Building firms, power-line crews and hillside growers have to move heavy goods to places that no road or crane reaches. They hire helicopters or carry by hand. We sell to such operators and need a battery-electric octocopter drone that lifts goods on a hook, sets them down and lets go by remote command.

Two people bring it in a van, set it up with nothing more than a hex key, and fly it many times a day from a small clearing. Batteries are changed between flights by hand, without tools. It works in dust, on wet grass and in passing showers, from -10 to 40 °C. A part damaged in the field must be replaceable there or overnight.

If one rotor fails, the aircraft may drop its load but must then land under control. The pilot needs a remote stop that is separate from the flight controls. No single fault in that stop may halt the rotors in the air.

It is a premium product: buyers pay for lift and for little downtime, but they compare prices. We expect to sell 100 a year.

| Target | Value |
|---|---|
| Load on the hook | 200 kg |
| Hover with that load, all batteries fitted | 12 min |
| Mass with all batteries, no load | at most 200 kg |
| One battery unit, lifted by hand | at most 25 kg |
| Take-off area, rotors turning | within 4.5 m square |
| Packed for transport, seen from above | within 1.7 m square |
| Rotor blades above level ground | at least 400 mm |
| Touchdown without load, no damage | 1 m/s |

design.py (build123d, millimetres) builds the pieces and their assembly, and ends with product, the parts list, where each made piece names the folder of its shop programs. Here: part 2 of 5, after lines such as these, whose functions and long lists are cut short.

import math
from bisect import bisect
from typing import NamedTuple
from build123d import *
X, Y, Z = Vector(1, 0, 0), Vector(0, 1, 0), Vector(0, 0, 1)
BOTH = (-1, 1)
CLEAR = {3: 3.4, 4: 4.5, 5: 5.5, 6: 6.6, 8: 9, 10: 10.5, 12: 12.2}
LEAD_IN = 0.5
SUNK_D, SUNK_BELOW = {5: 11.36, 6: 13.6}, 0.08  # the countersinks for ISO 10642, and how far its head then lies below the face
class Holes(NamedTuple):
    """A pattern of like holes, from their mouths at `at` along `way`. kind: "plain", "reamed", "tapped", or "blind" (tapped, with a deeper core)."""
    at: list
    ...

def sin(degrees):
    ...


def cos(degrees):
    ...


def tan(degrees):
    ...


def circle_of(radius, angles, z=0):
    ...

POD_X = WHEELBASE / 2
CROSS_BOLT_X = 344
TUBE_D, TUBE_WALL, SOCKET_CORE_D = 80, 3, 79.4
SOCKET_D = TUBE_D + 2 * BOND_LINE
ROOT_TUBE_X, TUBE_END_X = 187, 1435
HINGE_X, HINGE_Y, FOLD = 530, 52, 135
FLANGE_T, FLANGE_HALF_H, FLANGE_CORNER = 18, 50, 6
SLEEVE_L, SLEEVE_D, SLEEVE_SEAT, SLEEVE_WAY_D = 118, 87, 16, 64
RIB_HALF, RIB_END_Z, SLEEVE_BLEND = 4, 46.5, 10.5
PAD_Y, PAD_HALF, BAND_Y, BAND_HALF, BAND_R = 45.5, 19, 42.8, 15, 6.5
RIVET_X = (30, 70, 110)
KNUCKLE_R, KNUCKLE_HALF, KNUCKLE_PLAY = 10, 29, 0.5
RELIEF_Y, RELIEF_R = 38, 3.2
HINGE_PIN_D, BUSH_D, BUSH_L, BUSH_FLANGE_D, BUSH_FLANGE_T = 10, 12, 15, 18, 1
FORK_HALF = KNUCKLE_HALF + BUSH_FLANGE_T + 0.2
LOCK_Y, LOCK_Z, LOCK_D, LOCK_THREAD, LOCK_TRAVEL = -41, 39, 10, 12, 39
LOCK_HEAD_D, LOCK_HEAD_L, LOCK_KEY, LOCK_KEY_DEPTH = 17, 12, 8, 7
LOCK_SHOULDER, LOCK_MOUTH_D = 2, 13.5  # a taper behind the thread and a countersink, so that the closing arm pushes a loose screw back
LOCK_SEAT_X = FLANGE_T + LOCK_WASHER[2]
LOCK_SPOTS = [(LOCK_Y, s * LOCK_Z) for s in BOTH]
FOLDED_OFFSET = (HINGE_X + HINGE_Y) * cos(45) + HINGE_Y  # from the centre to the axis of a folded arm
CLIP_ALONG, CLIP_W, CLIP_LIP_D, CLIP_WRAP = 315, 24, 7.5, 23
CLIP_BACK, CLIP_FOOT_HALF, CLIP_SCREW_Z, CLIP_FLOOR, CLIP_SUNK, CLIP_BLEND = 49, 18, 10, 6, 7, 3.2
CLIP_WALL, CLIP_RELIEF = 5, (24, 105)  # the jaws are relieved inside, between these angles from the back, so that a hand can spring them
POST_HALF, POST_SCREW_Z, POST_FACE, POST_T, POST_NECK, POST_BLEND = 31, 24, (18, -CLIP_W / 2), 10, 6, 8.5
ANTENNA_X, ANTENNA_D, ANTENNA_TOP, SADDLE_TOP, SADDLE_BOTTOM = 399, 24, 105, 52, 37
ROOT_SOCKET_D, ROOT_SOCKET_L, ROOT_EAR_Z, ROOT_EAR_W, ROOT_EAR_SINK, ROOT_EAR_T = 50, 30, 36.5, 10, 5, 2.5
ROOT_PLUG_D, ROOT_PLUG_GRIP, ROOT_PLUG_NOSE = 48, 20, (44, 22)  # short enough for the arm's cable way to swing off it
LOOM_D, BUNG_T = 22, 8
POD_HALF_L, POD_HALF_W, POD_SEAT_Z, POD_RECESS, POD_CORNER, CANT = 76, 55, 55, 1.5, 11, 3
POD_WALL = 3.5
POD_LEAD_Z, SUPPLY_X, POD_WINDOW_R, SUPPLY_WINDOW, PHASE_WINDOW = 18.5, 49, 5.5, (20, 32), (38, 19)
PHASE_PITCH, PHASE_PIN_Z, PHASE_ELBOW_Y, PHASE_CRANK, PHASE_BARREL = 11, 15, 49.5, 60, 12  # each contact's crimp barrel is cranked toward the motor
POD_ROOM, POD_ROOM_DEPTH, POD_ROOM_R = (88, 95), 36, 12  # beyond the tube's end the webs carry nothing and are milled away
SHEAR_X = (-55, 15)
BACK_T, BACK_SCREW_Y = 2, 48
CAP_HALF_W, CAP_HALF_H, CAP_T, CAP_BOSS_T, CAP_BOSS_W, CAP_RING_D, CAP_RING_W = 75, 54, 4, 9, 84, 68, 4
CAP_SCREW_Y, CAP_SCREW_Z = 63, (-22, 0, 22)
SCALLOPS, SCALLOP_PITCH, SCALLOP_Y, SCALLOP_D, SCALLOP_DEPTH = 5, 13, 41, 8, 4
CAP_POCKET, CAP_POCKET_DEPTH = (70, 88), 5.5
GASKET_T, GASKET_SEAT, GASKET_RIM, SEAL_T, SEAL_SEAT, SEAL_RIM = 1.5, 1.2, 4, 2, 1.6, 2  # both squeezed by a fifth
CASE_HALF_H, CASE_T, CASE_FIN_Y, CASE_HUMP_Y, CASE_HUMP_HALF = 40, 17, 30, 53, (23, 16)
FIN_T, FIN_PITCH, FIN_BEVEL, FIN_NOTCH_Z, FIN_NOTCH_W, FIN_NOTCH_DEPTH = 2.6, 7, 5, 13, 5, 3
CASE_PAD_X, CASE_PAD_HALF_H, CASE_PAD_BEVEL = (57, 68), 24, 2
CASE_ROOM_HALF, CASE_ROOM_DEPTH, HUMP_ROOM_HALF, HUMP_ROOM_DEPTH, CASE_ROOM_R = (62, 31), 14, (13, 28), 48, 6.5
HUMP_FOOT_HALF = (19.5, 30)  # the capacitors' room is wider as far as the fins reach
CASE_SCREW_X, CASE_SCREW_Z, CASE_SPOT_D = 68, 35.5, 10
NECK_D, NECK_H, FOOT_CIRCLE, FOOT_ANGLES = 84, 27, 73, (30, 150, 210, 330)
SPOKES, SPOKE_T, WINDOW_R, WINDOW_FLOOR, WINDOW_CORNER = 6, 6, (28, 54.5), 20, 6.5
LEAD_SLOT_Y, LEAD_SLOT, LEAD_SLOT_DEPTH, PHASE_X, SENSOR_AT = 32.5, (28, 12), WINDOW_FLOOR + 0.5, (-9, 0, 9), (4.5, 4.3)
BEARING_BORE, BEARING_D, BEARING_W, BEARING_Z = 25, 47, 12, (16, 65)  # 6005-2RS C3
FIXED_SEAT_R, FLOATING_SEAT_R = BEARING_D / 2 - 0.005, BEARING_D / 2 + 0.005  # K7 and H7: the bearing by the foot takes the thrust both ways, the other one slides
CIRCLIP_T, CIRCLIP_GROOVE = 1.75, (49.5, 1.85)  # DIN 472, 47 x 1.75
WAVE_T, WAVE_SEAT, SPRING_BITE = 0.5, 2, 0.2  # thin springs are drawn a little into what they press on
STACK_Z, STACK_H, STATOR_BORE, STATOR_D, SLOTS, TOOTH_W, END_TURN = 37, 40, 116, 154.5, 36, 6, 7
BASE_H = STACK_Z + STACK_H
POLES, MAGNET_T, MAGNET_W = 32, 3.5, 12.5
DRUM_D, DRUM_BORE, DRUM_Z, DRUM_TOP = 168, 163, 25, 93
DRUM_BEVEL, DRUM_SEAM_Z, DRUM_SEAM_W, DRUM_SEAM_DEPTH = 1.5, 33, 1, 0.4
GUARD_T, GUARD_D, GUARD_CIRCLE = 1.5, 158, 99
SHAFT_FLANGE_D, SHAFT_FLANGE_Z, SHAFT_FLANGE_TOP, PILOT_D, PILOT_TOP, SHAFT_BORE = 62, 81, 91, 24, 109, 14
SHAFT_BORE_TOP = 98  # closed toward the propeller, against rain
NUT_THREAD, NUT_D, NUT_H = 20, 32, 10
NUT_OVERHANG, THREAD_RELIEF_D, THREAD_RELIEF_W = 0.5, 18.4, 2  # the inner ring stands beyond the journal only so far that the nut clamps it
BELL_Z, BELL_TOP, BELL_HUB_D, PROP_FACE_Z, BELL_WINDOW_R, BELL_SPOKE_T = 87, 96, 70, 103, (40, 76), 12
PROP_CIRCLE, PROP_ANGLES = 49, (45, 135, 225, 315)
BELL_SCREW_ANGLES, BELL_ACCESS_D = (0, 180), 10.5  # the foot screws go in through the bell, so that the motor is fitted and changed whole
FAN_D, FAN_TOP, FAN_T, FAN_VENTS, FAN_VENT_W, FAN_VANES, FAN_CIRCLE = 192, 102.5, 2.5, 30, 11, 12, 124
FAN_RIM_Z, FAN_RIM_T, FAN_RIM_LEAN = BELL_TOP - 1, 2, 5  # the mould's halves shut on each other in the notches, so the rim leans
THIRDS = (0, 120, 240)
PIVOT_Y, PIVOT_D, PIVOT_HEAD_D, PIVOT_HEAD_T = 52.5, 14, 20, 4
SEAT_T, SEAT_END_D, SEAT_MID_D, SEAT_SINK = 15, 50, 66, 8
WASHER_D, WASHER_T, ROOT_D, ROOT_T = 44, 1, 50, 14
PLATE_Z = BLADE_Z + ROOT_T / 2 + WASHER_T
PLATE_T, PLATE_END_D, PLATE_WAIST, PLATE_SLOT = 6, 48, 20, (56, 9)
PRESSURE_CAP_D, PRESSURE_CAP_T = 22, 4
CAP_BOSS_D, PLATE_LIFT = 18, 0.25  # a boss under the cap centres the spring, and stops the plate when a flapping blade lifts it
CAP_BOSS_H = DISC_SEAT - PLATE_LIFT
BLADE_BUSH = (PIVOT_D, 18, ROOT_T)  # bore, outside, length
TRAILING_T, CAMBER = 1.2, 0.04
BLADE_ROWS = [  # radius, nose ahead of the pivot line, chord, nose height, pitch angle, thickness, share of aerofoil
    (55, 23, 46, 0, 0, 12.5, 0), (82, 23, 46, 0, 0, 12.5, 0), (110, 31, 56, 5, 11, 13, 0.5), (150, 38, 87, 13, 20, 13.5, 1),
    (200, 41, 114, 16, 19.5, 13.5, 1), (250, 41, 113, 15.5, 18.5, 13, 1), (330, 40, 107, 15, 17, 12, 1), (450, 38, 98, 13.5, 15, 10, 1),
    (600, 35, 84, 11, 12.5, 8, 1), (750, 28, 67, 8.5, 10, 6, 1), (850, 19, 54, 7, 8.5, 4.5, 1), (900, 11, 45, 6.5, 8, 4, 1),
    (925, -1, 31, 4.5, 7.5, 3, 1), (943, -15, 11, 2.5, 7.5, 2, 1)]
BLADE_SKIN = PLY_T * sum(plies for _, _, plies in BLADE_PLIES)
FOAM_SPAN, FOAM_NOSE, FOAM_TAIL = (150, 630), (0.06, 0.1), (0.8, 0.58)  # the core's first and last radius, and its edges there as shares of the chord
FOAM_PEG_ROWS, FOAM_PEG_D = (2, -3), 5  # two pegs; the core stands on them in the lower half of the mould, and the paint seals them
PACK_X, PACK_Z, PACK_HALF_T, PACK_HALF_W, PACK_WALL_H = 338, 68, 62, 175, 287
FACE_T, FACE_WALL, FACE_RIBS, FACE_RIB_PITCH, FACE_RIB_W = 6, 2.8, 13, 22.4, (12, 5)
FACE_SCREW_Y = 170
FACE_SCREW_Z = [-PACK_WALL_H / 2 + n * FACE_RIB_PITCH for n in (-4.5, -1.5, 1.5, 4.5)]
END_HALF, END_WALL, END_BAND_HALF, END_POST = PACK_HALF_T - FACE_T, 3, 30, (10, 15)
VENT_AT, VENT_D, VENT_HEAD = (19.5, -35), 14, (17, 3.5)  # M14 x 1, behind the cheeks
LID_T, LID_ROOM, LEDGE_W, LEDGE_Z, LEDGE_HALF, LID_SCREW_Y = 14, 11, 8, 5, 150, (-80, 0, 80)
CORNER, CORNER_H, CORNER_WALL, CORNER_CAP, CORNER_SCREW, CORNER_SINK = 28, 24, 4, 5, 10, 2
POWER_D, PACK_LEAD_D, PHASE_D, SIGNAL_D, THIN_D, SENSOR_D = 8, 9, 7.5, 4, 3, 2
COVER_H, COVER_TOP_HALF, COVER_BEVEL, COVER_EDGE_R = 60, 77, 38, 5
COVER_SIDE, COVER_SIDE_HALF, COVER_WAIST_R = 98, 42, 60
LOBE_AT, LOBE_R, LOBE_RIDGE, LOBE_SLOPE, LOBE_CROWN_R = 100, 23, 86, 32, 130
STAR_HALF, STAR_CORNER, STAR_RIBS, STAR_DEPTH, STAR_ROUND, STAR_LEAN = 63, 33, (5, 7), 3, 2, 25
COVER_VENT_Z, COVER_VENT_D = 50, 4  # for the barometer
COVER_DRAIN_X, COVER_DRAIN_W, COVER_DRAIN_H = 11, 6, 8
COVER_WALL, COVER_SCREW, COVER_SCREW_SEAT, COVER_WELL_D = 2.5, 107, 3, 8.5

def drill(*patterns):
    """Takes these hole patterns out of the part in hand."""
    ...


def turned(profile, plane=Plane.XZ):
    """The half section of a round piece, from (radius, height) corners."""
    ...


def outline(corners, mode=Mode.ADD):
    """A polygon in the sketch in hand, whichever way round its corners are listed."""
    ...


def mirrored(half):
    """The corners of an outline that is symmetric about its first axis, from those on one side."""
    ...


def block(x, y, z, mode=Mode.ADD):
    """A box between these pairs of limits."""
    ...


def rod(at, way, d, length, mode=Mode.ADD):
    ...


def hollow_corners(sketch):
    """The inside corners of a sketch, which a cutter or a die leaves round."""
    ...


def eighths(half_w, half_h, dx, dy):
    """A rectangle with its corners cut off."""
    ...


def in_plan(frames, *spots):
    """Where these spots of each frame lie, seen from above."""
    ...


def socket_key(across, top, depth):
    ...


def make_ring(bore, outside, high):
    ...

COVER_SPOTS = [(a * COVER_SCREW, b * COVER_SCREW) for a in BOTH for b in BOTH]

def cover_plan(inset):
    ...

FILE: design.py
def cover_body(inset=0):
    """The red cover's solid, less `inset` on all sides but the foot."""
    with BuildPart() as body:
        extrude(cover_plan(inset), amount=COVER_H - inset)
        for turn in range(0, 360, 90):
            with Locations(Rot(0, 0, turn) * Pos(COVER_TOP_HALF, 0, COVER_H) * Rot(0, COVER_BEVEL, 0) * Pos(0, 0, -inset)):
                Box(2 * COVER_H, LOBE_AT, COVER_H, align=(Align.CENTER, Align.CENTER, Align.MIN), mode=Mode.SUBTRACT)
            ridge = Rot(0, 0, turn + 45) * Pos(LOBE_RIDGE, 0, COVER_H) * Rot(0, LOBE_SLOPE, 0)
            with BuildSketch(Plane(ridge * Plane.YZ.location)):  # the lobe's arched back
                Rectangle(2 * COVER_H, 2 * COVER_H)
                with Locations((0, -LOBE_CROWN_R)):
                    Circle(LOBE_CROWN_R - inset, mode=Mode.SUBTRACT)
            extrude(amount=LOBE_AT, both=True, mode=Mode.SUBTRACT)
        fillet([edge for edge in body.edges() if edge.bounding_box().min.Z > 1], COVER_EDGE_R - inset)
    return body.part


def cover_star():
    """Eight recesses between the ribs that stiffen the crown."""
    with BuildSketch(Plane.XY.offset(COVER_H)) as star:
        outline(eighths(STAR_HALF, STAR_HALF, STAR_CORNER, STAR_CORNER))
        for angle in range(0, 180, 45):
            Rectangle(3 * STAR_HALF, STAR_RIBS[angle % 90 > 0], rotation=angle, mode=Mode.SUBTRACT)
        fillet(star.vertices(), STAR_ROUND)
    return star.sketch


def make_red_cover():
    with BuildPart() as hollow:
        add(cover_body(COVER_WALL))
        with BuildSketch(Plane.XY.offset(COVER_H - COVER_WALL - STAR_DEPTH)):  # the wall steps down under the star
            outline(eighths(STAR_HALF, STAR_HALF, STAR_CORNER, STAR_CORNER))
            offset(amount=COVER_WALL / 2)
        extrude(amount=COVER_WALL + STAR_DEPTH, taper=-STAR_LEAN, mode=Mode.SUBTRACT)
        with Locations(*COVER_SPOTS):
            Cylinder(COVER_WELL_D / 2 + COVER_WALL, 2 * COVER_H, mode=Mode.SUBTRACT)
    with BuildPart() as cover:
        add(cover_body())
        add(hollow.part, mode=Mode.SUBTRACT)
        extrude(cover_star(), amount=STAR_DEPTH, dir=-Z, taper=STAR_LEAN, mode=Mode.SUBTRACT)
        with BuildSketch(Plane.XZ.offset(COVER_SIDE)):
            with Locations((COVER_DRAIN_X, 0)):
                SlotOverall(2 * COVER_DRAIN_H, COVER_DRAIN_W, rotation=90)
        extrude(amount=2 * COVER_WALL, both=True, mode=Mode.SUBTRACT)
        drill(Holes([(*p, 0) for p in COVER_SPOTS], Z, CLEAR[4], COVER_SCREW_SEAT), Holes([(*p, COVER_SCREW_SEAT) for p in COVER_SPOTS], Z, COVER_WELL_D, COVER_H),
              Holes([(0, -COVER_SIDE, COVER_VENT_Z)], Y, COVER_VENT_D, COVER_SIDE - COVER_TOP_HALF))
    return cover.part


# ======== Arm hinge: the sleeves' origin is the middle of the face on which they meet
def sleeve_section():
    flank = 14
    with BuildSketch(Plane.YZ) as section:
        Circle(SLEEVE_D / 2)
        outline(eighths(RIB_HALF + flank, FLANGE_HALF_H, flank, flank))
        outline(eighths(PAD_Y, PAD_HALF + 8, flank, 8))
        fillet(hollow_corners(section.sketch_local), SLEEVE_BLEND)
    return section.sketch


def rivet_holes(way):
    return [Holes([(way * x, s * BAND_Y, 0) for x in RIVET_X], -s * Y, 4.1, 8) for s in BOTH]


HINGE_BORE = {-1: Holes([(0, HINGE_Y, FLANGE_HALF_H)], -Z, HINGE_PIN_D, 2 * FLANGE_HALF_H, "reamed"),
              1: Holes([(0, HINGE_Y, KNUCKLE_HALF)], -Z, BUSH_D, 2 * KNUCKLE_HALF, "reamed")}
ROOT_LOCK_HOLES = Holes([(0, *p) for p in LOCK_SPOTS], -X, LOCK_D, FLANGE_T, "tapped")
ARM_LOCK_HOLES = [Holes([(0, *p) for p in LOCK_SPOTS], X, CLEAR[LOCK_D], LOCK_THREAD + 1, sink=LOCK_MOUTH_D),
                  Holes([(LOCK_THREAD + 1, *p) for p in LOCK_SPOTS], X, LOCK_D, FLANGE_T - LOCK_THREAD - 1, "tapped")]
POST_TAPS = Holes([(-FLANGE_T / 2, -HINGE_Y, s * POST_SCREW_Z) for s in BOTH], Y, 5, 10, "blind")
ROOT_EAR_TAPS = Holes([(-ROOT_EAR_SINK, 0, s * ROOT_EAR_Z) for s in BOTH], -X, 3, 7, "blind")


def root_ears(play=0):
    """The two ears of the root socket, or with play their recess in the meeting face."""
    with BuildSketch(Plane.YZ.offset(-ROOT_EAR_SINK)) as ears:
        SlotOverall(2 * (ROOT_EAR_Z + play) + ROOT_EAR_W, ROOT_EAR_W + 2 * play, rotation=90)
    return ears.sketch


def relief_sketch(way):
    """The room in a flange for the other half's knuckle."""
    with BuildSketch(Plane.YZ) as relief:
        for z, high in [(0, 2 * FORK_HALF)] if way < 0 else [(s * (KNUCKLE_HALF + FLANGE_HALF_H / 2), FLANGE_HALF_H) for s in BOTH]:
            with Locations((RELIEF_Y, z)):
                RectangleRounded(40, high, RELIEF_R, align=(Align.MIN, Align.CENTER))
    return relief.sketch


def band_sketch(way, side):
    with BuildSketch(Plane.XZ.offset(-side * BAND_Y)) as band:
        with Locations((way * (FLANGE_T + 2 + SLEEVE_L / 2), 0)):
            RectangleRounded(SLEEVE_L, 2 * BAND_HALF, BAND_R)
    return band.sketch


def make_sleeve(way):
    """way -1: the root's half, with the fork; way 1: the arm's half, with the middle knuckle."""
    w, h, c = HINGE_Y, FLANGE_HALF_H, FLANGE_CORNER
    with BuildPart() as sleeve:
        extrude(sleeve_section(), amount=way * SLEEVE_L)
        with BuildSketch(Plane.XZ):
            for s in BOTH:
                outline([(way * FLANGE_T, s * h), (way * SLEEVE_L, s * h), (way * SLEEVE_L, s * RIB_END_Z)])
        extrude(amount=w, both=True, mode=Mode.SUBTRACT)
        with BuildSketch(Plane.YZ):
            outline(mirrored([(w, h), (c - w, h), (-w, h - c)]))
        extrude(amount=way * FLANGE_T)
        rod((0, w, -h), Z, 2 * KNUCKLE_R, 2 * h)
        extrude(relief_sketch(way), amount=KNUCKLE_R + KNUCKLE_PLAY, both=True, mode=Mode.SUBTRACT)
        for s in BOTH:
            extrude(band_sketch(way, s), amount=10, dir=s * Y, mode=Mode.SUBTRACT)
        if way < 0:
            extrude(root_ears(0.3), amount=ROOT_EAR_SINK, mode=Mode.SUBTRACT)
        drill(Holes([(way * SLEEVE_L, 0, 0)], -way * X, SOCKET_D, SLEEVE_L - SLEEVE_SEAT, sink=SOCKET_D + 2 * LEAD_IN),
              Holes([(0, 0, 0)], way * X, SLEEVE_WAY_D, SLEEVE_SEAT, sink=SLEEVE_WAY_D + 4), HINGE_BORE[way], *rivet_holes(way),
              *([ROOT_LOCK_HOLES, POST_TAPS, ROOT_EAR_TAPS] if way < 0 else ARM_LOCK_HOLES))
    return sleeve.part


def root_plug_key():
    """The nose of the root plug, with the flat that clocks it."""
    d = ROOT_PLUG_NOSE[0]
    with BuildSketch(Plane.YZ) as key:
        Circle(d / 2)
        with Locations((0, d / 2)):
            Rectangle(d, 6, mode=Mode.SUBTRACT)
    return key.sketch


def make_root_socket():
    """It closes the root's bore. Its O-ring and its contacts are not drawn"""
    with BuildPart() as socket:
        rod((0, 0, 0), -X, ROOT_SOCKET_D, ROOT_SOCKET_L)
        rod((ROOT_EAR_T - ROOT_EAR_SINK, 0, 0), -X, SLEEVE_WAY_D - 0.2, 6)
        extrude(root_ears(), amount=ROOT_EAR_T)
        extrude(root_plug_key(), amount=-ROOT_PLUG_NOSE[1], mode=Mode.SUBTRACT)
        drill(Holes(ROOT_EAR_TAPS.at, X, CLEAR[3], ROOT_EAR_T))
    return socket.part


def make_root_plug():
    with BuildPart() as plug:
        rod((0, 0, 0), X, ROOT_PLUG_D, ROOT_PLUG_GRIP)
        chamfer(plug.edges().sort_by(Axis.X)[-1], 4)
        extrude(root_plug_key(), amount=-ROOT_PLUG_NOSE[1])
    return plug.part


def make_way_liner():
    """A snap bush with a round lip, over which the loom slides when the arm folds."""
    r, wall, lip, barb = SLEEVE_WAY_D / 2 - 0.05, 1.5, 2, 0.5
    with BuildPart() as liner:
        with BuildSketch(Plane.XZ) as half:
            outline([(r - wall, 0.2), (r + lip - 0.2, 0.2), (r, lip), (r, SLEEVE_SEAT + 0.1), (r + barb, SLEEVE_SEAT + 0.1), (r - 0.5, SLEEVE_SEAT + 3), (r - wall, SLEEVE_SEAT + 3)])
            fillet(half.vertices().group_by(Axis.X)[0].sort_by(Axis.Y)[0], 2.5)
        revolve(axis=Axis.Z)
        with Locations((0, 0, 4)):
            with PolarLocations(r, 12):
                Box(6, 3, SLEEVE_SEAT, align=(Align.CENTER, Align.CENTER, Align.MIN), mode=Mode.SUBTRACT)
    return liner.part


def bung_flat():
    """It grips the loom in the arm tube, behind the tips of two shear screws, so that no pull reaches the controllers."""
    with BuildSketch() as bung:
        Circle(TUBE_D / 2 - TUBE_WALL + 0.5)
        Circle(LOOM_D / 2, mode=Mode.SUBTRACT)
    return bung.sketch


def carbon_tube(start, end, holes):
    with BuildPart() as tube:
        rod((start, 0, 0), X, TUBE_D, end - start)
        rod((start, 0, 0), X, TUBE_D - 2 * TUBE_WALL, end - start, Mode.SUBTRACT)
        drill(*holes)
    return tube.part


def make_root_tube(aerial):
    """aerial: 1 if it stands on the tube, -1 if it hangs under it."""
    holes = [Holes([(CROSS_BOLT_X - HINGE_X, 0, -TUBE_D / 2)], Z, 5.1, TUBE_D), *rivet_holes(-1)]
    return carbon_tube(ROOT_TUBE_X - HINGE_X, -SLEEVE_SEAT, [*holes, Holes([(ANTENNA_X - HINGE_X, 0, 0)], aerial * Z, 8, TUBE_D)])


def make_arm_tube():
    shear = Holes([(POD_X - HINGE_X + x, -TUBE_D / 2, 0) for x in SHEAR_X], Y, 6.1, TUBE_D)
    return carbon_tube(SLEEVE_SEAT, TUBE_END_X - HINGE_X, [shear, *rivet_holes(1)])


PIN_R, PIN_GROOVE_Z, PIN_GROOVE = HINGE_PIN_D / 2 - 0.015, -2 * FLANGE_HALF_H - 1.35, (8, 1.05)  # groove for DIN 6799 size 8
HINGE_PIN_OUTSIDE = [(PIN_R - LEAD_IN, PIN_GROOVE_Z - 2.5), (PIN_R, PIN_GROOVE_Z - 2), (PIN_R, 0), (9, 0), (9, 3), (8, 4)]


def make_hinge_pin():
    with BuildPart() as pin:
        revolve(turned([(0, HINGE_PIN_OUTSIDE[0][1]), *HINGE_PIN_OUTSIDE, (0, HINGE_PIN_OUTSIDE[-1][1])]), Axis.Z)
        with BuildSketch(Plane.XY.offset(PIN_GROOVE_Z)):
            Circle(HINGE_PIN_D)
            Circle(PIN_GROOVE[0] / 2, mode=Mode.SUBTRACT)
        extrude(amount=PIN_GROOVE[1], mode=Mode.SUBTRACT)
    return pin.part


LOCK_TIP, LOCK_WAIST_D = -LOCK_SEAT_X - LOCK_THREAD - 1, 8  # the waist keeps the screw captive in the arm's flange
LOCK_OUTSIDE = [(LOCK_D / 2 - 1, LOCK_TIP), (LOCK_D / 2, LOCK_TIP + 1), (LOCK_D / 2, 0), (LOCK_HEAD_D / 2, 0), (LOCK_HEAD_D / 2, LOCK_HEAD_L - 1), (LOCK_HEAD_D / 2 - 1, LOCK_HEAD_L)]


def make_lock_screw():
    with BuildPart() as screw:
        revolve(turned([(0, LOCK_TIP), *LOCK_OUTSIDE, (0, LOCK_HEAD_L)]), Axis.Z)
        shoulder = LOCK_TIP + LOCK_THREAD
        revolve(turned([(LOCK_D / 2, shoulder), (LOCK_D / 2, 0), (LOCK_WAIST_D / 2, 0), (LOCK_WAIST_D / 2, shoulder + LOCK_SHOULDER)]), Axis.Z, mode=Mode.SUBTRACT)
        socket_key(LOCK_KEY, LOCK_HEAD_L, LOCK_KEY_DEPTH)
        rod((0, 0, LOCK_HEAD_L), -Z, LOCK_KEY - 0.1, LOCK_KEY_DEPTH + 0.5, Mode.SUBTRACT)
    return screw.part


CLIP = Rot(0, 0, -45) * Pos(FOLDED_OFFSET, CLIP_ALONG, 0)  # in the arm's frame: on the axis of the arm before it, folded
CLIP_SPOTS = [(CLIP_FLOOR + CLIP_SUNK - CLIP_BACK, 0, s * CLIP_SCREW_Z) for s in BOTH]
CLIP_HOLES = [Holes(CLIP_SPOTS, -X, CLEAR[4], CLIP_FLOOR + CLIP_SUNK), Holes(CLIP_SPOTS, -X, 8, CLIP_SUNK)]
POST_PLACE = Pos(HINGE_X - FLANGE_T / 2, -HINGE_Y, 0)
CLIP_ON_POST = POST_PLACE.inverse() * CLIP
POST_HOLES = [Holes([(0, -18, s * POST_SCREW_Z) for s in BOTH], Y, CLEAR[5], 18), Holes([(0, -18, s * POST_SCREW_Z) for s in BOTH], Y, 9.5, 13),
              Holes([tuple((CLIP_ON_POST * Pos(-CLIP_BACK, 0, s * CLIP_SCREW_Z)).position) for s in BOTH], (Y - X).normalized(), 4, 10, "tapped")]


def clip_outline():
    """The tube lies between the foot and two round lips. Each jaw springs 3.5 mm aside, at 0.6% of strain; 40 N at the pod push the arm in or draw it out."""
    r, relief, (first, last) = (TUBE_D + CLIP_LIP_D) / 2, TUBE_D / 2 + CLIP_LIP_D - CLIP_WALL - CLIP_BLEND, CLIP_RELIEF
    with BuildSketch(Plane.XZ) as clip:
        SlotArc(CenterArc((0, 0), r, 90 - CLIP_WRAP, 180 + 2 * CLIP_WRAP, mode=Mode.PRIVATE), CLIP_LIP_D)
        with Locations((-CLIP_BACK, 0)):
            Rectangle(CLIP_BACK - TUBE_D / 2, 2 * CLIP_FOOT_HALF, align=(Align.MIN, Align.CENTER))
        fillet(hollow_corners(clip.sketch_local), CLIP_BLEND)
        for s in BOTH:
            SlotArc(CenterArc((0, 0), relief, 180 + s * first, s * (last - first), mode=Mode.PRIVATE), 2 * CLIP_BLEND, mode=Mode.SUBTRACT)
    return clip.sketch


def make_arm_clip():
    with BuildPart() as clip:
        extrude(clip_outline(), amount=CLIP_W / 2, both=True)
        drill(*CLIP_HOLES)
    return clip.part


def post_section():
    near, far, behind, inner = in_plan([CLIP_ON_POST], (-CLIP_BACK, POST_FACE[0]), (-CLIP_BACK, POST_FACE[1]), (-CLIP_BACK - POST_T, POST_FACE[1]), (-CLIP_BACK - POST_T, POST_NECK))
    with BuildSketch() as section:
        outline([(near[0], 0), near, far, behind, inner, (inner[0], 0)])
        fillet(hollow_corners(section.sketch_local), POST_BLEND)
    return section.sketch


def make_clip_post():
    with BuildPart() as post:
        extrude(post_section(), amount=POST_HALF, both=True)
        drill(*POST_HOLES)
    return post.part


SADDLE_HOLE = Holes([(0, 0, SADDLE_TOP)], -Z, 10, SADDLE_TOP - SADDLE_BOTTOM, "tapped")


def make_antenna_saddle():
    with BuildPart() as saddle:
        rod((0, 0, SADDLE_BOTTOM), Z, ANTENNA_D, SADDLE_TOP - SADDLE_BOTTOM)
        rod((-ANTENNA_D, 0, 0), X, TUBE_D, 2 * ANTENNA_D, Mode.SUBTRACT)
        drill(SADDLE_HOLE)
    return saddle.part


def make_antenna():
    r, high = ANTENNA_D / 2, ANTENNA_TOP - SADDLE_TOP
    with BuildPart() as antenna:
        revolve(turned([(0, -9), (5, -9), (5, 0), (r - 1, 0), (r, high), (0, high)]), Axis.Z)
        fillet(antenna.edges().sort_by(Axis.Z)[-1], 3)
    return antenna.part


# ======== Pod: its origin is where the rotor axes cross the tube
MOTOR_SEATS = [Pos(0, 0, POD_SEAT_Z) * Rot(-CANT, 0, 0), Rot(0, 180, 0) * Pos(0, 0, POD_SEAT_Z) * Rot(-CANT, 0, 0)]  # upper, lower
FLANKS = [Rot(180, 0, 0) * Pos(0, POD_HALF_W, 0), Pos(0, POD_HALF_W, 0)]  # the upper motor's controller, then the lower one's
LEAD_SIDE = (-1, 1)  # the side of each motor on which its leads come up
FOOT_SPOTS = circle_of(FOOT_CIRCLE / 2, FOOT_ANGLES)
CASE_SPOTS = [(a * CASE_SCREW_X, b * CASE_SCREW_Z) for a in BOTH for b in BOTH]
POD_FOOT_HOLES = [Holes([tuple((seat * Pos(p)).position) for p in FOOT_SPOTS], -Plane(seat).z_dir, 6, 24, "tapped") for seat in MOTOR_SEATS]
POD_SIDE_HOLES = {s: [Holes([(x, s * POD_HALF_W, z) for x, z in CASE_SPOTS], -s * Y, 4, 13, "tapped"),
                      Holes([(x, s * POD_HALF_W, 0) for x in SHEAR_X], -s * Y, 6, 16, "tapped", SUNK_D[6])] for s in BOTH}
POD_BACK_HOLES = Holes([(-POD_HALF_L, s * BACK_SCREW_Y, 0) for s in BOTH], X, 4, 8, "blind")


def pod_corners():
    def top(y):
        return POD_SEAT_Z + POD_RECESS - y * tan(CANT)
    w, c = POD_HALF_W, POD_CORNER
    return mirrored([(w, top(w) - c - 1), (w - c, top(w - c)), (c - w, top(c - w)), (-w, top(-w) - c - 1)])


def pod_section():
    """The extrusion: a bore held by webs in a canted shell; the corner ducts carry the phase leads."""
    side, top = POD_HALF_W - POD_WALL, POD_SEAT_Z - POD_WALL - 2
    with BuildSketch(Plane.YZ) as section:
        outline(pod_corners())
        with BuildSketch(mode=Mode.SUBTRACT) as ducts:
            for a in BOTH:
                for b in BOTH:
                    outline([(a * y, b * z) for y, z in ((25, 8), (side, 8), (side, 31), (46, 31), (46, top - 6), (40, top), (25, top))])
            Rectangle(22, 2 * top + 2)
            Circle(TUBE_D / 2 + 3, mode=Mode.SUBTRACT)
            fillet(ducts.vertices(), 1.5)
        Circle(SOCKET_CORE_D / 2, mode=Mode.SUBTRACT)
    return section.sketch


def lead_slot(side, wider=0):
    with BuildSketch() as slot:
        with Locations((0, side * LEAD_SLOT_Y)):
            SlotOverall(*(size + 2 * wider for size in LEAD_SLOT))
    return slot.sketch

def seal_flat():
    """Under the motor's foot: it grips the phase leads and the thermistor's lead, keeps them off the metal and keeps rain out of the pod."""
    with BuildSketch() as seal:
        add(lead_slot(0, SEAL_RIM - 0.3))
        with Locations(*[(x, 0) for x in PHASE_X]):
            Circle(PHASE_D / 2, mode=Mode.SUBTRACT)
        with Locations(SENSOR_AT):
            Circle(SENSOR_D / 2, mode=Mode.SUBTRACT)
    return seal.sketch


def make_lead_seal():
    with BuildPart() as seal:
        extrude(seal_flat(), amount=SEAL_T)
    return seal.part


def pod_windows(side):
    """On each flank, the window for the supply socket and the one for the phase socket, with their depths."""
    found = []
    for at, size, depth in (((SUPPLY_X, 0), SUPPLY_WINDOW, 20), ((0, -side * POD_LEAD_Z), PHASE_WINDOW, POD_WALL + 0.5)):
        with BuildSketch(Plane.XZ.offset(-side * POD_HALF_W)) as window:
            with Locations(at):
                RectangleRounded(*size, POD_WINDOW_R)
        found.append((window.sketch, depth))
    return found


POD_SLOT_DEPTH, POD_SEAT_D, POD_SOCKET_L = 9, NECK_D + 0.2, TUBE_END_X - POD_X + POD_HALF_L


def pod_room():
    with BuildSketch(Plane.YZ.offset(POD_HALF_L)) as room:
        RectangleRounded(*POD_ROOM, POD_ROOM_R)
    return room.sketch


def make_pod_housing():
    with BuildPart() as pod:
        extrude(pod_section(), amount=POD_HALF_L, both=True)
        drill(Holes([(-POD_HALF_L, 0, 0)], X, SOCKET_D, POD_SOCKET_L, sink=SOCKET_D + 2 * LEAD_IN), POD_BACK_HOLES)
        extrude(pod_room(), amount=-POD_ROOM_DEPTH, mode=Mode.SUBTRACT)
        for seat, side, feet in zip(MOTOR_SEATS, LEAD_SIDE, POD_FOOT_HOLES):
            with Locations(seat):
                Cylinder(POD_SEAT_D / 2, 5, align=(Align.CENTER, Align.CENTER, Align.MIN), mode=Mode.SUBTRACT)
            extrude(seat * lead_slot(side), amount=-POD_SLOT_DEPTH, mode=Mode.SUBTRACT)
            extrude(seat * lead_slot(side, SEAL_RIM), amount=-SEAL_SEAT, mode=Mode.SUBTRACT)
            for window, depth in pod_windows(side):
                extrude(window, amount=depth, dir=-side * Y, mode=Mode.SUBTRACT)
            drill(feet, *POD_SIDE_HOLES[side])
    return pod.part


def back_plate_flat():
    with BuildSketch() as plate:
        outline(pod_corners())
        Circle(TUBE_D / 2 + 0.3, mode=Mode.SUBTRACT)
        with Locations(*[(s * BACK_SCREW_Y, 0) for s in BOTH]):
            Circle(CLEAR[4] / 2, mode=Mode.SUBTRACT)
    return plate.sketch


def make_back_plate():
    with BuildPart() as plate:
        extrude(back_plate_flat(), amount=BACK_T)
    return plate.part


CAP_SPOTS = [(s * CAP_SCREW_Y, z) for s in BOTH for z in CAP_SCREW_Z]
CAP_HOLES = Holes([(*p, CAP_T) for p in CAP_SPOTS], -Z, CLEAR[4], CAP_T)
CAP_SCALLOPS = Holes([(s * SCALLOP_Y, (n - SCALLOPS // 2) * SCALLOP_PITCH, CAP_BOSS_T) for s in BOTH for n in range(SCALLOPS)], -Z, SCALLOP_D, SCALLOP_DEPTH)
CAP_BEVEL, CAP_RING_DEPTH = 4, 1.5


def cap_pocket():
    with BuildSketch() as pocket:
        RectangleRounded(*CAP_POCKET, 9)
    return pocket.sketch


def make_end_cap():
    with BuildPart() as cap:
        with BuildSketch():
            outline(eighths(CAP_HALF_W, CAP_HALF_H, 30, 20))
        extrude(amount=CAP_T)
        with BuildSketch():
            outline(eighths(CAP_BOSS_W / 2, CAP_HALF_H - 2, 8, 8))
        extrude(amount=CAP_BOSS_T)
        chamfer(cap.faces().sort_by(Axis.Z)[-1].edges(), CAP_BEVEL)
        with BuildSketch(Plane.XY.offset(CAP_BOSS_T)):
            Circle((CAP_RING_D + CAP_RING_W) / 2)
            Circle((CAP_RING_D - CAP_RING_W) / 2, mode=Mode.SUBTRACT)
        extrude(amount=-CAP_RING_DEPTH, mode=Mode.SUBTRACT)
        extrude(cap_pocket(), amount=CAP_POCKET_DEPTH, mode=Mode.SUBTRACT)
        drill(CAP_HOLES, CAP_SCALLOPS)
    return cap.part


FIN_X = [-POD_HALF_L + FIN_T / 2 + n * FIN_PITCH for n in range(7)] + [CASE_HUMP_HALF[0] + 1 + n * FIN_PITCH for n in range(1, 5)]
FIN_BANKS = [(-CASE_HUMP_HALF[0] - 1, -POD_HALF_L), (CASE_HUMP_HALF[0] + 1, CASE_PAD_X[0] - 1)]  # from the hump outward
CASE_HOLES = [Holes([(x, CASE_T, z) for x, z in CASE_SPOTS], -Y, CLEAR[4], CASE_T),
              Holes([(POD_HALF_L, CAP_SCREW_Y - POD_HALF_W, z) for z in CAP_SCREW_Z], -X, 4, 8, "blind")]
CASE_SPOTFACES = Holes([(x, CASE_FIN_Y, z) for x, z in CASE_SPOTS], -Y, CASE_SPOT_D, CASE_FIN_Y - CASE_T)


def case_section():
    foot, top = CASE_HUMP_HALF
    with BuildSketch() as section:
        Rectangle(2 * POD_HALF_L, CASE_T, align=(Align.CENTER, Align.MIN))
        outline([(-foot, 0), (foot, 0), (foot, CASE_FIN_Y), (top, CASE_HUMP_Y), (-top, CASE_HUMP_Y), (-foot, CASE_FIN_Y)])
        with Locations(*[(x, CASE_FIN_Y / 2) for x in FIN_X]):
            RectangleRounded(FIN_T, CASE_FIN_Y, 1)
        (near, far), bevel = CASE_PAD_X, CASE_PAD_BEVEL
        outline([(near, 0), (far, 0), (far, CASE_FIN_Y - bevel), (far - bevel, CASE_FIN_Y), (near + bevel, CASE_FIN_Y), (near, CASE_FIN_Y - bevel)])
    return section.sketch


def case_rooms():
    """The gasket's seat, the room for the board and the two steps of the one for its capacitors, with their depths."""
    found = []
    for (a, b), rim, depth in ((CASE_ROOM_HALF, GASKET_RIM, GASKET_SEAT), (CASE_ROOM_HALF, 0, CASE_ROOM_DEPTH), (HUMP_FOOT_HALF, 0, CASE_FIN_Y + 2), (HUMP_ROOM_HALF, 0, HUMP_ROOM_DEPTH)):
        with BuildSketch(Plane.XZ) as room:
            RectangleRounded(2 * (a + rim), 2 * (b + rim), CASE_ROOM_R + rim)
        found.append((room.sketch, depth))
    return found


def make_controller_case():
    with BuildPart() as case:
        extrude(case_section(), amount=CASE_HALF_H, both=True)
        for s in BOTH:  # the pad ends short of the screws
            block(CASE_PAD_X, (CASE_T, CASE_FIN_Y), (s * CASE_PAD_HALF_H, s * CASE_HALF_H), Mode.SUBTRACT)
        for x in FIN_BANKS:  # bevelled fin ends, and two notches across the fins
            with BuildSketch(Plane.YZ.offset(x[0])):
                for s in BOTH:
                    outline([(CASE_FIN_Y - FIN_BEVEL, s * CASE_HALF_H), (CASE_FIN_Y, s * CASE_HALF_H), (CASE_FIN_Y, s * (CASE_HALF_H - FIN_BEVEL))])
                with Locations(*[(CASE_FIN_Y, s * FIN_NOTCH_Z) for s in BOTH]):
                    Rectangle(2 * FIN_NOTCH_DEPTH, FIN_NOTCH_W)
            extrude(amount=x[1] - x[0], mode=Mode.SUBTRACT)
        for room, depth in case_rooms():
            extrude(room, amount=depth, dir=Y, mode=Mode.SUBTRACT)
        drill(*CASE_HOLES, CASE_SPOTFACES)
    return case.part


SUPPLY_Z, TERMINAL_Y, BOARD_Y, CONTACT_D, LEAD_SOCKET_RIM = 9, -1, 9, 8, 2
PHASE_PINS, SENSOR_PIN = [n * PHASE_PITCH for n in (-1, 0, 1)], (-PHASE_PITCH / 2, -23.5)
PHASE_WAY = Vector(0, -cos(PHASE_CRANK), -sin(PHASE_CRANK))  # out of the barrels, as a controller's case has it
PHASE_ELBOW = Vector(0, PHASE_ELBOW_Y - POD_HALF_W, -PHASE_PIN_Z)
PHASE_MOUTH = PHASE_ELBOW + PHASE_WAY * PHASE_BARREL
LEAD_SOCKETS = {  # place, window, how far it reaches into the pod, and its contacts
    "Phase socket": ((0, -POD_LEAD_Z), PHASE_WINDOW, 16, [*[(x, -PHASE_PIN_Z, CONTACT_D) for x in PHASE_PINS], (*SENSOR_PIN, SENSOR_D)]),
    "Supply socket": ((SUPPLY_X, 0), SUPPLY_WINDOW, 15, [*[(SUPPLY_X, s * SUPPLY_Z, CONTACT_D) for s in BOTH], (SUPPLY_X, 0, SIGNAL_D)])}


def lead_socket_outline(name, wider, plane=Plane.XY):
    at, window, _, _ = LEAD_SOCKETS[name]
    with BuildSketch(plane) as shape:
        with Locations(at):
            RectangleRounded(*(size + 2 * wider for size in window), POD_WINDOW_R + wider)
    return shape.sketch


def make_lead_socket(name):
    """It lines the pod's window, and the controller plugs into it and presses its rim on the gasket."""
    _, _, reach, contacts = LEAD_SOCKETS[name]
    board = Plane.XZ.offset(-BOARD_Y)
    with BuildPart() as socket:
        extrude(lead_socket_outline(name, LEAD_SOCKET_RIM, board), amount=BOARD_Y - GASKET_SEAT)
        extrude(lead_socket_outline(name, -0.3, board), amount=BOARD_Y + reach)
        for x, z, d in contacts:
            rod((x, TERMINAL_Y - 0.5, z), Y, d, BOARD_Y - TERMINAL_Y + 0.5, Mode.SUBTRACT)
    return socket.part


def make_phase_socket():
    """Its back is slanted to clear the tube's boss, and the leads leave their barrels already aimed at the motor."""
    across, beyond = X.cross(PHASE_WAY), 20
    belly = PHASE_MOUTH - across * (CONTACT_D / 2 + 1)
    with BuildPart() as socket:
        add(make_lead_socket("Phase socket"))
        for face, out in ((PHASE_MOUTH, PHASE_WAY), (belly, -across)):
            rod(face, out, 2 * PHASE_WINDOW[0], beyond, Mode.SUBTRACT)
        for x in PHASE_PINS:
            rod(PHASE_ELBOW + X * x, PHASE_WAY, PHASE_D + 0.2, PHASE_BARREL, Mode.SUBTRACT)
    return socket.part


def gasket_flat():
    """A whole sheet, so that it seals both the case and the two sockets."""
    rim = GASKET_RIM - 0.4
    with BuildSketch() as gasket:
        RectangleRounded(*(2 * (half + rim) for half in CASE_ROOM_HALF), CASE_ROOM_R + rim)
        add([lead_socket_outline(name, -0.3) for name in LEAD_SOCKETS], mode=Mode.SUBTRACT)
    return gasket.sketch


def make_gasket():
    with BuildPart() as gasket:
        extrude(gasket_flat(), amount=GASKET_T)
    return gasket.part


def make_controller():
    """Board on its heat spreader, with the bulk capacitors behind and the contact pins toward the pod."""
    with BuildPart() as controller:
        with BuildSketch(Plane.XZ.offset(-CASE_ROOM_DEPTH)):
            RectangleRounded(*(2 * half - 2 for half in CASE_ROOM_HALF), CASE_ROOM_R)
        extrude(amount=CASE_ROOM_DEPTH - BOARD_Y)
        for s in BOTH:
            rod((0, CASE_ROOM_DEPTH, s * 13), Y, 22, 31)
        for *_, contacts in LEAD_SOCKETS.values():
            for x, z, d in contacts:
                rod((x, TERMINAL_Y, z), Y, d, CASE_ROOM_DEPTH - TERMINAL_Y)
        with Locations(*[(x, BOARD_Y - 1, z) for x in (-52, -39, -26, 13, 26) for z in (0, 12, 24)]):
            Box(10, 2.4, 11)
    return controller.part


# ======== Motor
SPOKE_FOOT_R, SHOULDER_R, SHOULDER_T, STATOR_SEAT_R = 53, 60, 2, STATOR_BORE / 2 + 0.045  # the stator is shrunk on with retaining compound
BASE_OUTSIDE = [(NECK_D / 2 - LEAD_IN, 0), (NECK_D / 2, LEAD_IN), (NECK_D / 2, NECK_H), (SPOKE_FOOT_R, NECK_H), (SPOKE_FOOT_R, STACK_Z - SHOULDER_T),
                (SHOULDER_R, STACK_Z - SHOULDER_T), (SHOULDER_R, STACK_Z), (STATOR_SEAT_R, STACK_Z), (STATOR_SEAT_R, BASE_H - 1), (STATOR_SEAT_R - 1, BASE_H)]
MOUTH_R, LAND_R, LAND_Z = BEARING_D / 2 + 0.1, BEARING_D / 2 - 2, (BEARING_Z[0] + BEARING_W, BEARING_Z[1] - WAVE_SEAT)
FIXED_BORE = [(MOUTH_R + LEAD_IN, 0), (MOUTH_R, LEAD_IN), (MOUTH_R, BEARING_Z[0] - 1), (FIXED_SEAT_R, BEARING_Z[0] - LEAD_IN), (FIXED_SEAT_R, LAND_Z[0]), (LAND_R, LAND_Z[0])]
FLOATING_BORE = [(FLOATING_SEAT_R + LEAD_IN, BASE_H), (FLOATING_SEAT_R, BASE_H - LEAD_IN), (FLOATING_SEAT_R, LAND_Z[1]), (LAND_R, LAND_Z[1])]
BASE_FOOT_HOLES = Holes([(x, y, WINDOW_FLOOR) for x, y, _ in FOOT_SPOTS], -Z, CLEAR[6], WINDOW_FLOOR)
GUARD_SPOTS = circle_of(GUARD_CIRCLE / 2, THIRDS, NECK_H)
BASE_GUARD_HOLES = Holes(GUARD_SPOTS, Z, 3, 7, "blind")


def windows(radii, spoke, corner, count=SPOKES):
    """The openings between the spokes of a wheel."""
    with BuildSketch() as openings:
        Circle(radii[1])
        Circle(radii[0], mode=Mode.SUBTRACT)
        with PolarLocations(radii[1] / 2, count):
            Rectangle(radii[1] + 2, spoke, mode=Mode.SUBTRACT)
        fillet(openings.vertices().filter_by(lambda v: abs(v.Y) > 0.1), corner)
    return openings.sketch


def make_motor_base():
    with BuildPart() as base:
        revolve(turned(BASE_OUTSIDE + FLOATING_BORE + FIXED_BORE[::-1]), Axis.Z)
        rod((0, 0, BEARING_Z[0]), -Z, *CIRCLIP_GROOVE, Mode.SUBTRACT)
        extrude(Pos(0, 0, WINDOW_FLOOR) * windows(WINDOW_R, SPOKE_T, WINDOW_CORNER), amount=BASE_H, mode=Mode.SUBTRACT)
        for side in BOTH:
            extrude(lead_slot(side), amount=LEAD_SLOT_DEPTH, mode=Mode.SUBTRACT)
        drill(BASE_FOOT_HOLES, BASE_GUARD_HOLES)
    return base.part


def guard_flat():
    with BuildSketch() as guard:
        Circle(GUARD_D / 2)
        Circle(NECK_D / 2 + 0.5, mode=Mode.SUBTRACT)
        add(windows((61, GUARD_D / 2 - 5), 9, 4, 12), mode=Mode.SUBTRACT)
        with Locations(*[(0, s * NECK_D / 2) for s in BOTH]):
            Circle(16, mode=Mode.SUBTRACT)
        with Locations(*[p[:2] for p in GUARD_SPOTS]):
            Circle(CLEAR[3] / 2, mode=Mode.SUBTRACT)
    return guard.sketch


def make_lead_guard():
    with BuildPart() as guard:
        extrude(guard_flat(), amount=GUARD_T)
    return guard.part


YOKE_R, TIP_R = STATOR_BORE / 2 + 4, STATOR_D / 2 - 2.25


def make_stator_core():
    with BuildPart() as core:
        with BuildSketch(Plane.XY.offset(STACK_Z)):
            with PolarLocations(0, SLOTS):
                outline(mirrored([(YOKE_R - 1, TOOTH_W / 2), (TIP_R, TOOTH_W / 2), (TIP_R, 5.2), (STATOR_D / 2 - 0.2, 5.2)]))
            Circle(YOKE_R)
            Circle(STATOR_BORE / 2, mode=Mode.SUBTRACT)
        extrude(amount=STACK_H)
    return core.part


def make_winding():
    """A coil round each tooth, and the ring of links beneath them."""
    with BuildPart() as coil:
        with BuildSketch(Plane.YZ.offset(YOKE_R + 0.5)):
            with Locations((0, STACK_Z + STACK_H / 2)):
                SlotOverall(STACK_H + 2 * END_TURN, TOOTH_W + 4.4, rotation=90)
                Rectangle(TOOTH_W, STACK_H, mode=Mode.SUBTRACT)
        extrude(amount=TIP_R - YOKE_R - 1)
    with BuildPart() as winding:
        with PolarLocations(0, SLOTS):
            add(coil.part)
        with Locations((0, 0, NECK_H + 1)):
            add(make_ring(2 * YOKE_R, 2 * YOKE_R + 12, 5))
    return winding.part


def make_magnets():
    r = DRUM_BORE / 2 - 0.05
    with BuildPart() as magnets:
        with BuildSketch(Plane.XY.offset(STACK_Z - 1)):
            Circle(r)
            Circle(r - 0.8, mode=Mode.SUBTRACT)
            with PolarLocations(r - MAGNET_T, POLES):
                Rectangle(MAGNET_T - 0.6, MAGNET_W, align=(Align.MIN, Align.CENTER))
        extrude(amount=STACK_H + 2)
    return magnets.part


DRUM_OUTSIDE = [(DRUM_D / 2 - DRUM_BEVEL, DRUM_Z), (DRUM_D / 2, DRUM_Z + DRUM_BEVEL), (DRUM_D / 2, DRUM_TOP)]
DRUM_INSIDE = [(DRUM_BORE / 2, DRUM_Z), (DRUM_BORE / 2, DRUM_TOP - LEAD_IN), (DRUM_BORE / 2 + LEAD_IN, DRUM_TOP)]


def ring_groove(d, z, width):
    """Cuts a groove down to this diameter, from this height up."""
    revolve(turned([(d / 2, z), (d / 2 + 5, z), (d / 2 + 5, z + width), (d / 2, z + width)]), Axis.Z, mode=Mode.SUBTRACT)


def make_drum():
    with BuildPart() as drum:
        revolve(turned(DRUM_OUTSIDE + DRUM_INSIDE[::-1]), Axis.Z)
        ring_groove(DRUM_D - 2 * DRUM_SEAM_DEPTH, DRUM_SEAM_Z, DRUM_SEAM_W)
    return drum.part


SHAFT_END, JOURNAL_Z, JOURNAL_R = 3, BEARING_Z[0] + NUT_OVERHANG, BEARING_BORE / 2 + 0.005
SHAFT_OUTSIDE = [(NUT_THREAD / 2 - 1, SHAFT_END), (NUT_THREAD / 2, SHAFT_END + 1), (NUT_THREAD / 2, JOURNAL_Z), (JOURNAL_R - LEAD_IN, JOURNAL_Z), (JOURNAL_R, JOURNAL_Z + LEAD_IN),
                 (JOURNAL_R, BASE_H), (15.5, BASE_H), (15.5, SHAFT_FLANGE_Z), (SHAFT_FLANGE_D / 2, SHAFT_FLANGE_Z), (SHAFT_FLANGE_D / 2, SHAFT_FLANGE_TOP),
                 (PILOT_D / 2 - 0.02, SHAFT_FLANGE_TOP), (PILOT_D / 2 - 0.02, PILOT_TOP - LEAD_IN), (PILOT_D / 2 - 0.02 - LEAD_IN, PILOT_TOP)]
PROP_SPOTS = [p[:2] for p in circle_of(PROP_CIRCLE / 2, PROP_ANGLES)]
BELL_SPOTS = [p[:2] for p in circle_of(PROP_CIRCLE / 2, BELL_SCREW_ANGLES)]
SHAFT_HOLES = [Holes([(*p, SHAFT_FLANGE_TOP) for p in spots], -Z, d, SHAFT_FLANGE_TOP - SHAFT_FLANGE_Z, "tapped") for spots, d in ((PROP_SPOTS, 8), (BELL_SPOTS, 5))]


def make_shaft():
    with BuildPart() as shaft:
        revolve(turned(SHAFT_OUTSIDE + [(0, PILOT_TOP), (0, SHAFT_BORE_TOP), (SHAFT_BORE / 2, SHAFT_BORE_TOP), (SHAFT_BORE / 2, SHAFT_END)]), Axis.Z)
        ring_groove(THREAD_RELIEF_D, JOURNAL_Z - THREAD_RELIEF_W, THREAD_RELIEF_W)
        drill(*SHAFT_HOLES)
    return shaft.part


SPACER = (BEARING_BORE + 1, 30, BEARING_Z[1] - BEARING_Z[0] - BEARING_W)  # bore, outside, length


def make_spacer():
    return make_ring(*SPACER)


SPIGOT_R = DRUM_BORE / 2 + 0.04  # shrunk in with retaining compound
BELL_OUTSIDE = [(SPIGOT_R - LEAD_IN, BELL_Z), (SPIGOT_R, BELL_Z + LEAD_IN), (SPIGOT_R, DRUM_TOP), (DRUM_D / 2, DRUM_TOP), (DRUM_D / 2, BELL_TOP),
                (BELL_HUB_D / 2, BELL_TOP), (BELL_HUB_D / 2, PROP_FACE_Z - LEAD_IN), (BELL_HUB_D / 2 - LEAD_IN, PROP_FACE_Z)]
BELL_INSIDE = [(SHAFT_FLANGE_D / 2 + 1, BELL_Z), (SHAFT_FLANGE_D / 2 + 1, SHAFT_FLANGE_TOP), (PILOT_D / 2 + LEAD_IN, SHAFT_FLANGE_TOP),
               (PILOT_D / 2, SHAFT_FLANGE_TOP + LEAD_IN), (PILOT_D / 2, PROP_FACE_Z)]
FAN_SPOTS = [p[:2] for p in circle_of(FAN_CIRCLE / 2, THIRDS)]
BELL_HOLES = [Holes([(*p, PROP_FACE_Z) for p in PROP_SPOTS], -Z, 8.5, PROP_FACE_Z - SHAFT_FLANGE_TOP),
              Holes([(*p, PROP_FACE_Z) for p in BELL_SPOTS], -Z, CLEAR[5], PROP_FACE_Z - SHAFT_FLANGE_TOP, sink=SUNK_D[5]),
              Holes([(x, y, PROP_FACE_Z) for x, y, _ in FOOT_SPOTS], -Z, BELL_ACCESS_D, PROP_FACE_Z - BELL_Z),
              Holes([(*p, BELL_TOP) for p in FAN_SPOTS], -Z, 3, BELL_TOP - BELL_Z, "tapped")]


def make_bell():
    with BuildPart() as bell:
        revolve(turned(BELL_OUTSIDE + BELL_INSIDE[::-1]), Axis.Z)
        extrude(windows(BELL_WINDOW_R, BELL_SPOKE_T, WINDOW_CORNER), amount=PROP_FACE_Z, mode=Mode.SUBTRACT)
        drill(*BELL_HOLES)
    return bell.part


def fan_rim(z, inset=0):
    """The point of the rim's half section at this height."""
    return FAN_D / 2 - inset - (z - FAN_RIM_Z) * tan(FAN_RIM_LEAN), z


def make_fan_cover():
    """A disc over the bell whose vanes fling the cooling air out through the notched rim."""
    r, under, hub = FAN_D / 2, FAN_TOP - FAN_T, BELL_HUB_D / 2 + 0.3
    with BuildPart() as cover:
        with BuildSketch(Plane.XZ) as half:
            outline([(hub, FAN_TOP), fan_rim(FAN_TOP), fan_rim(FAN_RIM_Z), fan_rim(FAN_RIM_Z, FAN_RIM_T), fan_rim(under, FAN_RIM_T), (hub, under)])
            fillet(hollow_corners(half.sketch_local), FAN_RIM_T / 2)
        revolve(axis=Axis.Z)
        with BuildSketch(Plane.XY.offset(FAN_RIM_Z)):
            with PolarLocations(r, FAN_VENTS):
                Rectangle(10, FAN_VENT_W)
        extrude(amount=under - FAN_RIM_Z, taper=3, mode=Mode.SUBTRACT)
        with BuildSketch(Plane.XY.offset(under)):
            with PolarLocations(FAN_CIRCLE / 2 + 6, FAN_VANES):
                Rectangle(36, 1.8)
            with Locations(*FAN_SPOTS):
                Circle(4)
        extrude(amount=BELL_TOP - under, taper=2)
        drill(Holes([(*p, FAN_TOP) for p in FAN_SPOTS], -Z, CLEAR[3], FAN_TOP - BELL_TOP))
    return cover.part


# ======== Propeller
PIVOTS = [(0, s * PIVOT_Y) for s in (1, -1)]
SEAT_HOLES = [Holes([(*p, SEAT_T) for p in PROP_SPOTS], -Z, 8.5, SEAT_T), Holes([(*p, SEAT_T) for p in PROP_SPOTS], -Z, 14, SEAT_SINK),
              Holes([(*p, SEAT_T) for p in PIVOTS], -Z, PIVOT_D, SEAT_T, "reamed", PIVOT_D + 0.6), Holes([(0, 0, SEAT_T)], -Z, PILOT_D, SEAT_T, "reamed"),
              Holes([(*p, 0) for p in PIVOTS], Z, PIVOT_HEAD_D + 1, PIVOT_HEAD_T)]
PLATE_HOLES = Holes([(*p, PLATE_T) for p in PIVOTS], -Z, PIVOT_D, PLATE_T, "reamed")


def make_blade_seat():
    lean = math.degrees(math.asin((SEAT_MID_D - SEAT_END_D) / 2 / PIVOT_Y))
    with BuildPart() as seat:
        with BuildSketch():
            Circle(SEAT_MID_D / 2)
            with Locations(*PIVOTS):
                Circle(SEAT_END_D / 2)
            for s in BOTH:
                flank = [(d / 2 * cos(lean), s * (y + d / 2 * sin(lean))) for d, y in ((SEAT_MID_D, 0), (SEAT_END_D, PIVOT_Y))]
                outline(flank + [(-x, y) for x, y in flank[::-1]])
        extrude(amount=SEAT_T)
        drill(*SEAT_HOLES)
    return seat.part


def make_blade_plate():
    with BuildPart() as plate:
        with BuildSketch() as plan:
            with Locations(*PIVOTS):
                Circle(PLATE_END_D / 2)
            Rectangle(PLATE_WAIST, 2 * PIVOT_Y)
            fillet(hollow_corners(plan.sketch_local), 6.5)
            SlotOverall(*PLATE_SLOT, rotation=90, mode=Mode.SUBTRACT)
        extrude(amount=PLATE_T)
        drill(PLATE_HOLES)
    return plate.part


PIVOT_TOP = PLATE_Z + PLATE_T + PLATE_LIFT - PROP_FACE_Z  # the screw draws the cap's boss hard on the pin; at rest the disc spring alone squeezes the stack
PIVOT_OUTSIDE = [(PIVOT_HEAD_D / 2 - LEAD_IN, 0.2), (PIVOT_HEAD_D / 2, 0.2 + LEAD_IN), (PIVOT_HEAD_D / 2, PIVOT_HEAD_T), (PIVOT_D / 2 + 0.02, PIVOT_HEAD_T), (PIVOT_D / 2 + 0.02, SEAT_T - 1),
                 (PIVOT_D / 2 - 0.03, SEAT_T - 0.5), (PIVOT_D / 2 - 0.03, PIVOT_TOP - LEAD_IN), (PIVOT_D / 2 - 0.03 - LEAD_IN, PIVOT_TOP)]
PIVOT_HOLE = Holes([(0, 0, PIVOT_TOP)], -Z, 8, 18, "blind")


def make_pivot_pin():
    with BuildPart() as pin:
        revolve(turned([(0, PIVOT_OUTSIDE[0][1]), *PIVOT_OUTSIDE, (0, PIVOT_TOP)]), Axis.Z)
        drill(PIVOT_HOLE)
    return pin.part


PRESSURE_CAP_BORE, PRESSURE_CAP_BEVEL = 8.5, 2.5
PRESSURE_CAP_OUTSIDE = [(CAP_BOSS_D / 2, -CAP_BOSS_H), (CAP_BOSS_D / 2, 0), (PRESSURE_CAP_D / 2, 0),
                        (PRESSURE_CAP_D / 2, PRESSURE_CAP_T - PRESSURE_CAP_BEVEL), (PRESSURE_CAP_D / 2 - PRESSURE_CAP_BEVEL, PRESSURE_CAP_T)]


def make_pressure_cap():
    with BuildPart() as cap:
        revolve(turned(PRESSURE_CAP_OUTSIDE + [(PRESSURE_CAP_BORE / 2, PRESSURE_CAP_T), (PRESSURE_CAP_BORE / 2, -CAP_BOSS_H)]), Axis.Z)
    return cap.part


def make_friction_washer():
    return make_ring(PIVOT_D + 0.4, WASHER_D, WASHER_T)


def blade_stations(span=(BLADE_ROWS[0][0], BLADE_ROWS[-1][0]), count=45):
    """The blade's rows at even steps, on curves that never overshoot them."""
    radii = [row[0] for row in BLADE_ROWS]
    rates = [[(v - u) / (b[0] - a[0]) for u, v in zip(a, b)] for a, b in zip(BLADE_ROWS, BLADE_ROWS[1:])]
    slopes = [rates[0], *([2 * p * q / (p + q) if p * q > 0 else 0 for p, q in zip(a, b)] for a, b in zip(rates, rates[1:])), rates[-1]]
    for n in range(count):
        r = span[0] + (span[1] - span[0]) * n / (count - 1)
        k = min(bisect(radii, r), len(radii) - 1) - 1
        h = radii[k + 1] - radii[k]
        t = (r - radii[k]) / h
        yield [(1 + 2 * t) * (1 - t) ** 2 * a + t * (1 - t) ** 2 * h * p + t * t * (3 - 2 * t) * b + t * t * (t - 1) * h * q
               for a, b, p, q in zip(BLADE_ROWS[k], BLADE_ROWS[k + 1], slopes[k], slopes[k + 1])]


def blade_point(row, hand, u, face):
    """The point at the share u of the chord, on the top (face 1), the camber line (0) or the underside (-1)."""
    radius, nose, chord, height, angle, thick, foil = row
    aerofoil = 5 * (thick - 0.3 * TRAILING_T) * (0.2969 * u ** 0.5 - 0.126 * u - 0.3516 * u ** 2 + 0.2843 * u ** 3 - 0.1036 * u ** 4)
    neck = (thick - TRAILING_T / 2) * (u * (1 - u)) ** 0.5
    half = foil * aerofoil + (1 - foil) * neck + u * TRAILING_T / 2
    return Vector(hand * (u * chord * cos(angle) - nose), radius - PIVOT_Y, height - u * chord * sin(angle) + foil * CAMBER * chord * 4 * u * (1 - u) + face * half)


def foam_point(row, hand, v, face):
    """The same for the share v of the core's width: one skin under the blade's face, and rounded off toward both edges."""
    along = (row[0] - FOAM_SPAN[0]) / (FOAM_SPAN[1] - FOAM_SPAN[0])
    nose, tail = (first + (last - first) * along for first, last in (FOAM_NOSE, FOAM_TAIL))
    middle, top = (blade_point(row, hand, nose + (tail - nose) * v, side) for side in (0, 1))
    return middle + Z * face * (top.Z - middle.Z - BLADE_SKIN) * (1 - (2 * v - 1) ** 8) ** 0.5


def foam_stations():
    return blade_stations(FOAM_SPAN, 21)


def make_blade_core(hand):
    with BuildPart() as core:
        rows, sections = list(foam_stations()), []
        for row in rows:
            faces = [[foam_point(row, hand, (1 - cos(10 * n)) / 2, face) for n in range(19)] for face in BOTH]
            sections.append(Face(Wire([Edge.make_spline(points, parameters=list(range(len(points)))) for points in faces])))
        loft(sections)
        for n in FOAM_PEG_ROWS:
            rod(foam_point(rows[n], hand, 0.5, 0), -Z, FOAM_PEG_D, ROOT_T)
        add(blade_blank(hand), mode=Mode.INTERSECT)
    return core.part


BLADE_HOLE = Holes([(0, 0, ROOT_T / 2)], -Z, BLADE_BUSH[1] + 0.1, ROOT_T, "reamed")


def blade_blank(hand):
    """hand 1 turns anticlockwise seen from above, -1 clockwise."""
    with BuildPart() as blade:
        sections = []
        for row in blade_stations():
            points = [blade_point(row, hand, (1 - cos(10 * n)) / 2, math.copysign(1, n)) for n in range(-18, 19)]
            sections.append(Face(Wire([Edge.make_spline(points, parameters=list(range(len(points)))), Edge.make_line(points[-1], points[0])])))
        loft(sections)
        revolve(turned(mirrored([(0, ROOT_T / 2), (ROOT_D / 2 - 0.3, ROOT_T / 2), (ROOT_D / 2, 0)])), Axis.Z)
    return blade.part


def make_blade(hand):
    with BuildPart() as blade:
        add(blade_blank(hand))
        add(make_blade_core(hand), mode=Mode.SUBTRACT)
        drill(BLADE_HOLE)
    return blade.part


# ======== Pack
# The seams of the case and of the plug are closed with liquid gasket (IP54), which is not drawn
CORNER_SPOTS = [(a * (PACK_HALF_T - CORNER_SCREW), b * (PACK_HALF_W - CORNER_SCREW)) for a in BOTH for b in BOTH]
LID_SCREW_X = PACK_HALF_T - FACE_T / 2
FACE_SEAT_X = END_HALF + FACE_WALL
FACE_SPOTS = [(FACE_SEAT_X, s * FACE_SCREW_Y, z) for s in BOTH for z in FACE_SCREW_Z]
FACE_HOLES = [Holes(FACE_SPOTS, -X, CLEAR[4], FACE_WALL), Holes([(LID_SCREW_X, y, 0) for y in LID_SCREW_Y], -Z, 3, 6, "blind")]
END_HOLES = [*[Holes([(s * END_HALF, FACE_SCREW_Y, z) for z in FACE_SCREW_Z], -s * X, 4, END_POST[0], "tapped") for s in BOTH],
             *[Holes([(x, y, z) for x, y in CORNER_SPOTS if y > 0], way, 4, 12, "blind") for z, way in ((0, -Z), (-PACK_WALL_H, Z))]]
VENT_HOLE = Holes([(VENT_AT[0], PACK_HALF_W - 1, VENT_AT[1])], -Y, VENT_D, END_WALL + 2, "tapped")
